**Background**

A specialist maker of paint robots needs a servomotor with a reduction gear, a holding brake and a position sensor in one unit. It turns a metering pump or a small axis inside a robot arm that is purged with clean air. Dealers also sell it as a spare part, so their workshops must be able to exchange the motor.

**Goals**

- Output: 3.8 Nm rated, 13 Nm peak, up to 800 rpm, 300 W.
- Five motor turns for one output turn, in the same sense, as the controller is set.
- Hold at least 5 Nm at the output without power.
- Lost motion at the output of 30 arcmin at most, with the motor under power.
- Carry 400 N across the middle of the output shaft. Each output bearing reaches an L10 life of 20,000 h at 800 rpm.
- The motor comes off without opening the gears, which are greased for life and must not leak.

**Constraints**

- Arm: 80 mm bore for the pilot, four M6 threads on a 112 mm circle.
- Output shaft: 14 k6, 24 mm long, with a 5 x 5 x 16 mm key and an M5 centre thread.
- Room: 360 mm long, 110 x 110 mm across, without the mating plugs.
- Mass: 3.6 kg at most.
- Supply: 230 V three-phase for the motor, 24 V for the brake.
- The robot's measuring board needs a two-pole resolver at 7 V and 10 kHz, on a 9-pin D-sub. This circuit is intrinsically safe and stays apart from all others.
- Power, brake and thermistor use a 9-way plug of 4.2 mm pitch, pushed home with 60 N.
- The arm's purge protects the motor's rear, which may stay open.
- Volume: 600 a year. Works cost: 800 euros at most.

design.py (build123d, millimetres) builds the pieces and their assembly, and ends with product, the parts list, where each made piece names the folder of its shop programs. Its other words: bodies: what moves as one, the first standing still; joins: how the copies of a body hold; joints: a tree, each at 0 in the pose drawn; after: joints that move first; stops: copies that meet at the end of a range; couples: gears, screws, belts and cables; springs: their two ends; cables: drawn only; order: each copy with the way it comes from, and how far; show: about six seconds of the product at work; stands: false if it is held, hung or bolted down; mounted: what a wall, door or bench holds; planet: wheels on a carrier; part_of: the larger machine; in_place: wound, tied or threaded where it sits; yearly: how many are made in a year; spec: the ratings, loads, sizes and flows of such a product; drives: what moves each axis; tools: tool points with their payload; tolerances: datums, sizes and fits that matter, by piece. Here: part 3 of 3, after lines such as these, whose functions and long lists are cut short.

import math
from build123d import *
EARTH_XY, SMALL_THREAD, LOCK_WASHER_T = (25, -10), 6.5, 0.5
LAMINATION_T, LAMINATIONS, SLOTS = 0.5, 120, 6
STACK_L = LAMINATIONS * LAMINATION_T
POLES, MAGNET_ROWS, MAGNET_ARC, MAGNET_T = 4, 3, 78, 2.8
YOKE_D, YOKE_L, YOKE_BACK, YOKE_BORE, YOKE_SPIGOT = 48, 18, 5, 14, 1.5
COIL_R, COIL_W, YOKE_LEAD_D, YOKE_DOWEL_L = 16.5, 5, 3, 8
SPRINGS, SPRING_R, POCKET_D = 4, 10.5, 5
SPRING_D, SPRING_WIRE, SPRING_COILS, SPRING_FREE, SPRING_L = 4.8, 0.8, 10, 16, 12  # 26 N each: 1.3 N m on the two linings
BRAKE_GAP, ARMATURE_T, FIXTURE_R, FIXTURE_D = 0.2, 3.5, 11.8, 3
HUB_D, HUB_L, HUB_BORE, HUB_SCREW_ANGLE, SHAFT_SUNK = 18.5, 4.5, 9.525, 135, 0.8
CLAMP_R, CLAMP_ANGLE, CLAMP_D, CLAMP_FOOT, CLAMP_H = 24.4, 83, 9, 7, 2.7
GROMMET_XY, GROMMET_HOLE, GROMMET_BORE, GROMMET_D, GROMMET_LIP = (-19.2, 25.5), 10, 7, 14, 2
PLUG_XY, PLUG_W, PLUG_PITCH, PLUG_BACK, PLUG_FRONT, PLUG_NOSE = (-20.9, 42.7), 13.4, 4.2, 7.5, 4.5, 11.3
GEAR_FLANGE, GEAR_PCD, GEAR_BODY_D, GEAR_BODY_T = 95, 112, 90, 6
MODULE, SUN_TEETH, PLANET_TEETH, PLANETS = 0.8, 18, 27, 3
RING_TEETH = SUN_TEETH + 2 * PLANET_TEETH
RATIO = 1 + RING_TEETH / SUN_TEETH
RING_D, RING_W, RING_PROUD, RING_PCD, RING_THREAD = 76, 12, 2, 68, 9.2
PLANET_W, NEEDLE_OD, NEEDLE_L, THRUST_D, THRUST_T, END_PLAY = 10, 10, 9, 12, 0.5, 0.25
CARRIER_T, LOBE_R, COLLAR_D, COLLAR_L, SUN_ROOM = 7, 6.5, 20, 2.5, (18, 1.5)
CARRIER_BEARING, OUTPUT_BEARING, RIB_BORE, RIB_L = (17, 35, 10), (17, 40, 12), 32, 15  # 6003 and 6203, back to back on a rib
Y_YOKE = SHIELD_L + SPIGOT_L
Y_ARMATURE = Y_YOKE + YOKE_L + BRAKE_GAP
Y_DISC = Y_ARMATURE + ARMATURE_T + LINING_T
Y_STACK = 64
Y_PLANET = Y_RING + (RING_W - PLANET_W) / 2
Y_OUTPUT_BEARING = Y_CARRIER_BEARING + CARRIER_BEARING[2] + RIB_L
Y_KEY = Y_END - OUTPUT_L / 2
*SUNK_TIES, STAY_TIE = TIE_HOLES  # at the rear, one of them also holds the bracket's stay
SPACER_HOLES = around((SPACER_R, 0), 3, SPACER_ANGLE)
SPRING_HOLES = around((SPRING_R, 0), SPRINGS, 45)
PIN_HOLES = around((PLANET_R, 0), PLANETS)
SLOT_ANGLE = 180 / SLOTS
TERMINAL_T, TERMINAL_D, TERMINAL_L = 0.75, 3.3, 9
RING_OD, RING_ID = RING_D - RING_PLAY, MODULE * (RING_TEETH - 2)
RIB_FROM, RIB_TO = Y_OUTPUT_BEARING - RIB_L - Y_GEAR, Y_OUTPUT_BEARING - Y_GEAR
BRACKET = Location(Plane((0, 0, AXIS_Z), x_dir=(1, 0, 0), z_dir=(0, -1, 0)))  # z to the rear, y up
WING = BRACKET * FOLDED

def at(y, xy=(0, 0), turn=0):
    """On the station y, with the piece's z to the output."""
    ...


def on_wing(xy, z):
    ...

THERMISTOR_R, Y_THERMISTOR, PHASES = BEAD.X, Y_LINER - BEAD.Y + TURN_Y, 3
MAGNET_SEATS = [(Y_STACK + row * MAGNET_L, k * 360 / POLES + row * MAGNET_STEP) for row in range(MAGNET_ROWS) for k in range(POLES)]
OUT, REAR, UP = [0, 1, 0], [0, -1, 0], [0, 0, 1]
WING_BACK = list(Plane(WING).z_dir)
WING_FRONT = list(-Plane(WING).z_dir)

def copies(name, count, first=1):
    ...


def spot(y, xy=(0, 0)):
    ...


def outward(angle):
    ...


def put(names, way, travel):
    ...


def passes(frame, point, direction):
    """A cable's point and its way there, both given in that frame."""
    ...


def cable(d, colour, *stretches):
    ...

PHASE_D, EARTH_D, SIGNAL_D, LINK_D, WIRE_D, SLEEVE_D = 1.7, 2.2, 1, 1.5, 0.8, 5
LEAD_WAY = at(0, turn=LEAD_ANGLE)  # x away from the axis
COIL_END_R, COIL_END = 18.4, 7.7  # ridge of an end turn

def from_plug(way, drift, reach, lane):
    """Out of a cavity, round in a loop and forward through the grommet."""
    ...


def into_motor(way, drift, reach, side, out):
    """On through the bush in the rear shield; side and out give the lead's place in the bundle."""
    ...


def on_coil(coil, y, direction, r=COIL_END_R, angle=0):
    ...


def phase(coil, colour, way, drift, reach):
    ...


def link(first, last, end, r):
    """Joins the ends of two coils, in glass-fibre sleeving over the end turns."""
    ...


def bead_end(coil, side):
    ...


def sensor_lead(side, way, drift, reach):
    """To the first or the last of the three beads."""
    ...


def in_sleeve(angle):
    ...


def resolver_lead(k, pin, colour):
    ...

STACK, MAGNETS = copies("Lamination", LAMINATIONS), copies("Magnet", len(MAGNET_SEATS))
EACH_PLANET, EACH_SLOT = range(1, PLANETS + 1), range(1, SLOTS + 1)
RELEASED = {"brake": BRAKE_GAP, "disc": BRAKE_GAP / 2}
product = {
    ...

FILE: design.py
    "joints": [
        # The springs close the brake; its coil pulls the armature back with about 300 N when hot
        {"name": "brake", "type": "slide", "on": "frame", "moves": "armature", "at": spot(Y_ARMATURE), "axis": REAR, "range": [0, BRAKE_GAP]},
        {"name": "output", "type": "hinge", "on": "frame", "moves": "output", "at": spot(Y_OUTPUT_BEARING - RIB_L / 2), "axis": OUT, "after": RELEASED},
        {"name": "rotor", "type": "hinge", "on": "frame", "moves": "rotor", "at": spot(Y_STACK + STACK_L / 2), "axis": OUT},
        {"name": "disc", "type": "slide", "on": "rotor", "moves": "disc", "at": spot(Y_DISC), "axis": REAR, "range": [0, BRAKE_GAP], "after": {"brake": BRAKE_GAP}},
        *[{"name": f"planet {k}", "type": "hinge", "on": "output", "moves": f"planet {k}", "at": spot(Y_PLANET + PLANET_W / 2, xy), "axis": OUT} for k, xy in zip(EACH_PLANET, PIN_HOLES)],
    ],
    "stops": [
        {"joint": "brake", "at": 0, "between": ["Armature-1", "Brake lining-1"]},
        {"joint": "brake", "at": BRAKE_GAP, "between": ["Armature-1", "Brake yoke-1"]},
        {"joint": "disc", "at": 0, "between": ["Brake lining-2", "Counter plate-1"]},
        {"joint": "disc", "at": BRAKE_GAP, "between": ["Brake lining-1", "Armature-1"]},
    ],
    "couples": [  # the rotor drives the output; the ratios are stated from the output's side
        {"follows": "rotor", "drive": "output", "ratio": RATIO, "between": ["Sun-1", "Planet-1"], "planet": True},
        *[{"follows": f"planet {k}", "drive": "output", "ratio": -RING_TEETH / PLANET_TEETH, "between": [f"Planet-{k}", "Ring gear-1"], "planet": True} for k in EACH_PLANET],
    ],
    "springs": [
        {"copy": name, "from": ["frame", spot(Y_ARMATURE - SPRING_L, xy)], "to": ["armature", spot(Y_ARMATURE, xy)]}
        for name, xy in zip(copies("Brake spring", SPRINGS), SPRING_HOLES)
    ],
    # 0.8 N m at stall, 2.8 N m peak at low speed, 4000 rpm at most, through 5:1 at 95 %; all six coils and twelve magnets drive
    "drives": [{"joint": "output", "by": ["Stator coil-1", "Magnet-1"], "rated": 3.8, "peak": 13, "speed": 4800, "brake": True}],
    "tools": [{"on": "Carrier-1", "at": spot(Y_KEY), "payload_kg": 5}],
    # Supplies, all from the robot's drive unit:
    #   230 V three-phase, 1.1 A (3.9 A peak): plug ways 1, 4, 5, 0.5 mm2, to coils 1, 2, 3; opposite coils in series, coils 4, 5, 6 in star
    #   24 V, 0.42 A, from the brake relay that the stop button opens: plug ways 7, 8 to the brake coil
    #   2.5 V, 1 mA, thermistor input: plug ways 2, 6 to the three beads in series; protective earth: plug way 3 to its screw on the rear shield
    #   7 V 10 kHz, 50 mA, intrinsically safe: D-sub pins 3, 8 to the resolver's primary; sine 2, 7 and cosine 1, 6 back to the measuring board
    "cables": [
        phase(0, "#b3262c", 0, -1.5, 6),
        phase(1, "black", 3, -1.5, 5.4),
        phase(2, "#2b2b33", 4, -1, 5.4),
        *[link(k, k + SLOTS // 2, 1, COIL_END_R + 1.2 * LINK_D * (k - 1)) for k in range(PHASES)],
        *[link(k, k + 1, 0, COIL_END_R) for k in (3, 4)],
        cable(EARTH_D, "#9db845", from_plug(2, -2.5, 6.6, (-1, -1.8)),
              [passes(WING, (GROMMET_XY[0] - 0.5, GROMMET_XY[1] - 2.6, -4), (0, -0.5, -1)), passes(BRACKET, (-19.3, 13, 4), (-0.3, -1, -0.3))],
              [passes(at(0, EARTH_XY), (0, TERMINAL_L + y, -TERMINAL_D / 2), (0, -1, 0)) for y in (2, -3)]),
        sensor_lead(-1, 1, -6, 5),
        sensor_lead(1, 5, -7, 2.5),
        *[cable(SIGNAL_D, "#b4b4b0", [bead_end(k, 1), on_coil(k, Y_THERMISTOR, (0, 1, 0), THERMISTOR_R + 1, SLOT_ANGLE), bead_end(k + 1, -1)]) for k in range(PHASES - 1)],
        *[cable(SIGNAL_D, colour, into_motor(way, 0, 4, 0.6 * side, -1.5), [passes(LEAD_WAY, (COIL_R, 0.6 * side, y), (0, 0, 1)) for y in (Y_YOKE, Y_YOKE + YOKE_BACK)])
          for way, side, colour in ((6, -1, "#5a3a26"), (7, 1, "#23304f"))],
        cable(SLEEVE_D, "#d98a2b", in_sleeve(None)),  # a sleeve over the next six, drawn as a cable
        *[resolver_lead(k, pin, colour) for k, (pin, colour) in enumerate(((1, "black"), (2, "#d9c93c"), (3, "#c23a32"), (8, "white"), (7, "#2a3f9a"), (6, "#2f6b3a")))],
    ],
    "order": [
        {"put": ["Housing-1"]},
        {"group": "stator", "steps": [
            {"put": STACK[:1]},
            *[put(name, OUT, 5) for name in STACK[1:]],
            put("End insulator-1", REAR, 5),
            put("End insulator-2", OUT, 5),
            put(copies("Slot liner", SLOTS), OUT, 75),
            *[{"put": [name], "in_place": "wound"} for name in copies("Stator coil", SLOTS)],
            put(copies("Phase separator", SLOTS), OUT, 80),
            put(copies("Slot wedge", SLOTS), OUT, 75),
            *[put(name, REAR, 10) for name in copies("Thermistor", PHASES)]]},
        put("@stator", OUT, 95),
        put("Lead sleeving-1", REAR, 40),
        put("Shield dowel-1", REAR, 10),
        put("Shield dowel-2", OUT, 10),
        {"group": "disc", "steps": [{"put": ["Brake disc-1"]}, put("Brake lining-1", REAR, 5), put("Brake lining-2", OUT, 5)]},
        {"group": "brake", "steps": [  # its gap and torque are tried before it goes on the shaft
            {"put": ["Brake yoke-1"]},
            put("Brake coil-1", OUT, 20),
            put(copies("Brake spring", SPRINGS), OUT, 20),
            put(copies("Brake spacer", len(SPACER_HOLES)), OUT, 10),
            put("Armature-1", OUT, 12),
            put("@disc", OUT, 10),
            put("Counter plate-1", OUT, 10),
            put(copies("Plate screw", len(SPACER_HOLES)), OUT, 20)]},
        {"group": "shield", "steps": [{"put": ["Rear shield-1"]}, put("Yoke dowel-1", OUT, 10), put("Lead bush-1", REAR, 10)]},
        {"group": "rotor", "steps": [
            {"put": ["Shaft-1"]},
            *[put(name, outward(turn + MAGNET_ARC / 2), 10) for name, (_, turn) in zip(MAGNETS, MAGNET_SEATS)],
            {"put": ["Magnet band-1"], "in_place": "wound"},
            put("@brake", REAR, 80),  # with its coil on, so that the disc finds the square
            put(["Rear bearing inner-1", "Rear bearing outer-1"], REAR, 50),
            put("Rear circlip-1", REAR, 40),
            put("@shield", REAR, 50),
            put(copies("Yoke screw", 3), REAR, 25)]},
        put("@rotor", REAR, 170),
        put(copies("Rear shield screw", len(SUNK_TIES)), REAR, 25),
        put(["Front bearing inner-1", "Front bearing outer-1"], OUT, 35),
        put("Wave washer-1", OUT, 30),
        put("Front shield-1", OUT, 35),
        put(copies("Front shield screw", 4), OUT, 20),
        *[{"group": f"planet {k}", "steps": [{"put": [f"Planet-{k}"]}, put([f"Needle cup-{k}", f"Needles-{k}"], REAR, 12)]} for k in EACH_PLANET],
        {"group": "carrier", "steps": [
            {"put": ["Carrier-1"]},
            put(copies("Thrust washer", PLANETS), REAR, 5),
            *[put(f"@planet {k}", REAR, 15) for k in EACH_PLANET],
            put(copies("Thrust washer", PLANETS, PLANETS + 1), REAR, 5),
            put(copies("Planet pin", PLANETS), REAR, 22),
            put(["Carrier bearing inner-1", "Carrier bearing outer-1"], OUT, 78)]},
        {"group": "sun", "steps": [{"put": ["Sun-1"]}, put("Sun clamp screw-1", UP, 25)]},
        {"group": "adapter", "steps": [
            {"put": ["Adapter-1"]},
            put("Input seal-1", REAR, 28),
            put("@sun", REAR, 55),
            put(["Sun bearing inner-1", "Sun bearing outer-1"], OUT, 30),
            put("Sun snap ring-1", OUT, 25),
            put("Adapter snap ring-1", OUT, 25)]},
        {"group": "gearbox", "steps": [
            {"put": ["Gear housing-1"]},
            put("@carrier", REAR, 96),
            put(["Output bearing inner-1", "Output bearing outer-1"], OUT, 52),
            put("Preload shim-1", OUT, 40),
            put("Output circlip-1", OUT, 38),
            put("Output seal-1", OUT, 35),  # flush with the nose
            put("Ring dowel-1", REAR, 22),
            put("Ring gear-1", REAR, 18),
            put("O-ring-1", REAR, 8),
            put("@adapter", REAR, 15),
            put(copies("Sealing ring", 4), REAR, 35),
            put(copies("Ring screw", 4), REAR, 60)]},
        put("@gearbox", OUT, 25),  # shut and greased for life; the sun is clamped through the access hole
        put("Access plug-1", UP, 12),
        put(copies("Motor screw", 4), REAR, 170),  # down the corner recesses, before the bracket covers them
        put(["Resolver case-1", "Resolver stator-1", "Resolver band-1", "Resolver rotor-1", "Resolver hub-1"], REAR, 35),
        put("Hub set screw-1", outward(HUB_SCREW_ANGLE), 10),
        *[put(name, outward(CLAMP_ANGLE + 180 * k), 12) for k, name in enumerate(copies("Servo clamp", 2))],
        put(copies("Clamp screw", 2), REAR, 30),
        put("Earth terminal-1", REAR, 35),
        put("Earth washer-1", REAR, 35),
        put("Earth screw-1", REAR, 35),
        put("Stay-1", REAR, 35),
        put("Long shield screw-1", REAR, 50),
        {"group": "connectors", "steps": [
            {"put": ["Bracket-1"]},
            put("Grommet-1", WING_BACK, 8),
            put("Power plug-1", WING_FRONT, 15),
            put(["D-sub shell-1", "D-sub insert-1"], WING_BACK, 12),
            put(copies("D-sub post", 2), WING_FRONT, 12),
            put(copies("Post washer", 2), WING_BACK, 10),
            put(copies("Post nut", 2), WING_BACK, 10)]},
        put("@connectors", REAR, 40),
        put(copies("Bracket screw", 2), REAR, 40),
        put("Stay screw-1", WING_BACK, 20),
        put("Output key-1", UP, 10),
        put("Rating label-1", UP, 5),
    ],
    "show": [
        {"move": RELEASED, "seconds": 0.4},
        {"move": {"output": 360}, "seconds": 2.4},
        {"move": {"output": 180}, "seconds": 1.2},
        {"move": {"output": 0}, "seconds": 1.6},
        {"move": {"brake": 0, "disc": 0}, "seconds": 0.4},
    ],
    "tolerances": {  # what keeps sun, planets and ring on one axis
        "Ring gear": {"features": [{"at": [RING_OD / 2, 0, RING_W / 2], "size": "js6"}]},
        "Gear housing": {"features": [
            {"at": [CARRIER_BEARING[1] / 2, 0, RIB_FROM - CARRIER_BEARING[2] / 2], "size": "JS6"},
            {"at": [OUTPUT_BEARING[1] / 2, 0, RIB_TO + OUTPUT_BEARING[2] / 2], "size": "JS6"}]},
        "Carrier": {"features": [{"at": [*xy, CARRIER_T / 2], "size": [-0.01, 0.01], "position": 0.04} for xy in PIN_HOLES]},
    },
    "spec": {
        "grams": 2900,
        "volts": 230,
        "watts": 300,
        "mates": [["Gear housing-1", f"PCD {GEAR_PCD}"]],
        "loads": [{"joint": "output", "newton_metres": 13}, {"on": "Carrier-1", "newtons": 400, "way": [0, 0, -1], "at": spot(Y_KEY)},
                  {"on": "Power plug-1", "newtons": 60, "way": WING_BACK, "at": list(on_wing(PLUG_XY, 0).position)}],  # its mating force
    },
}
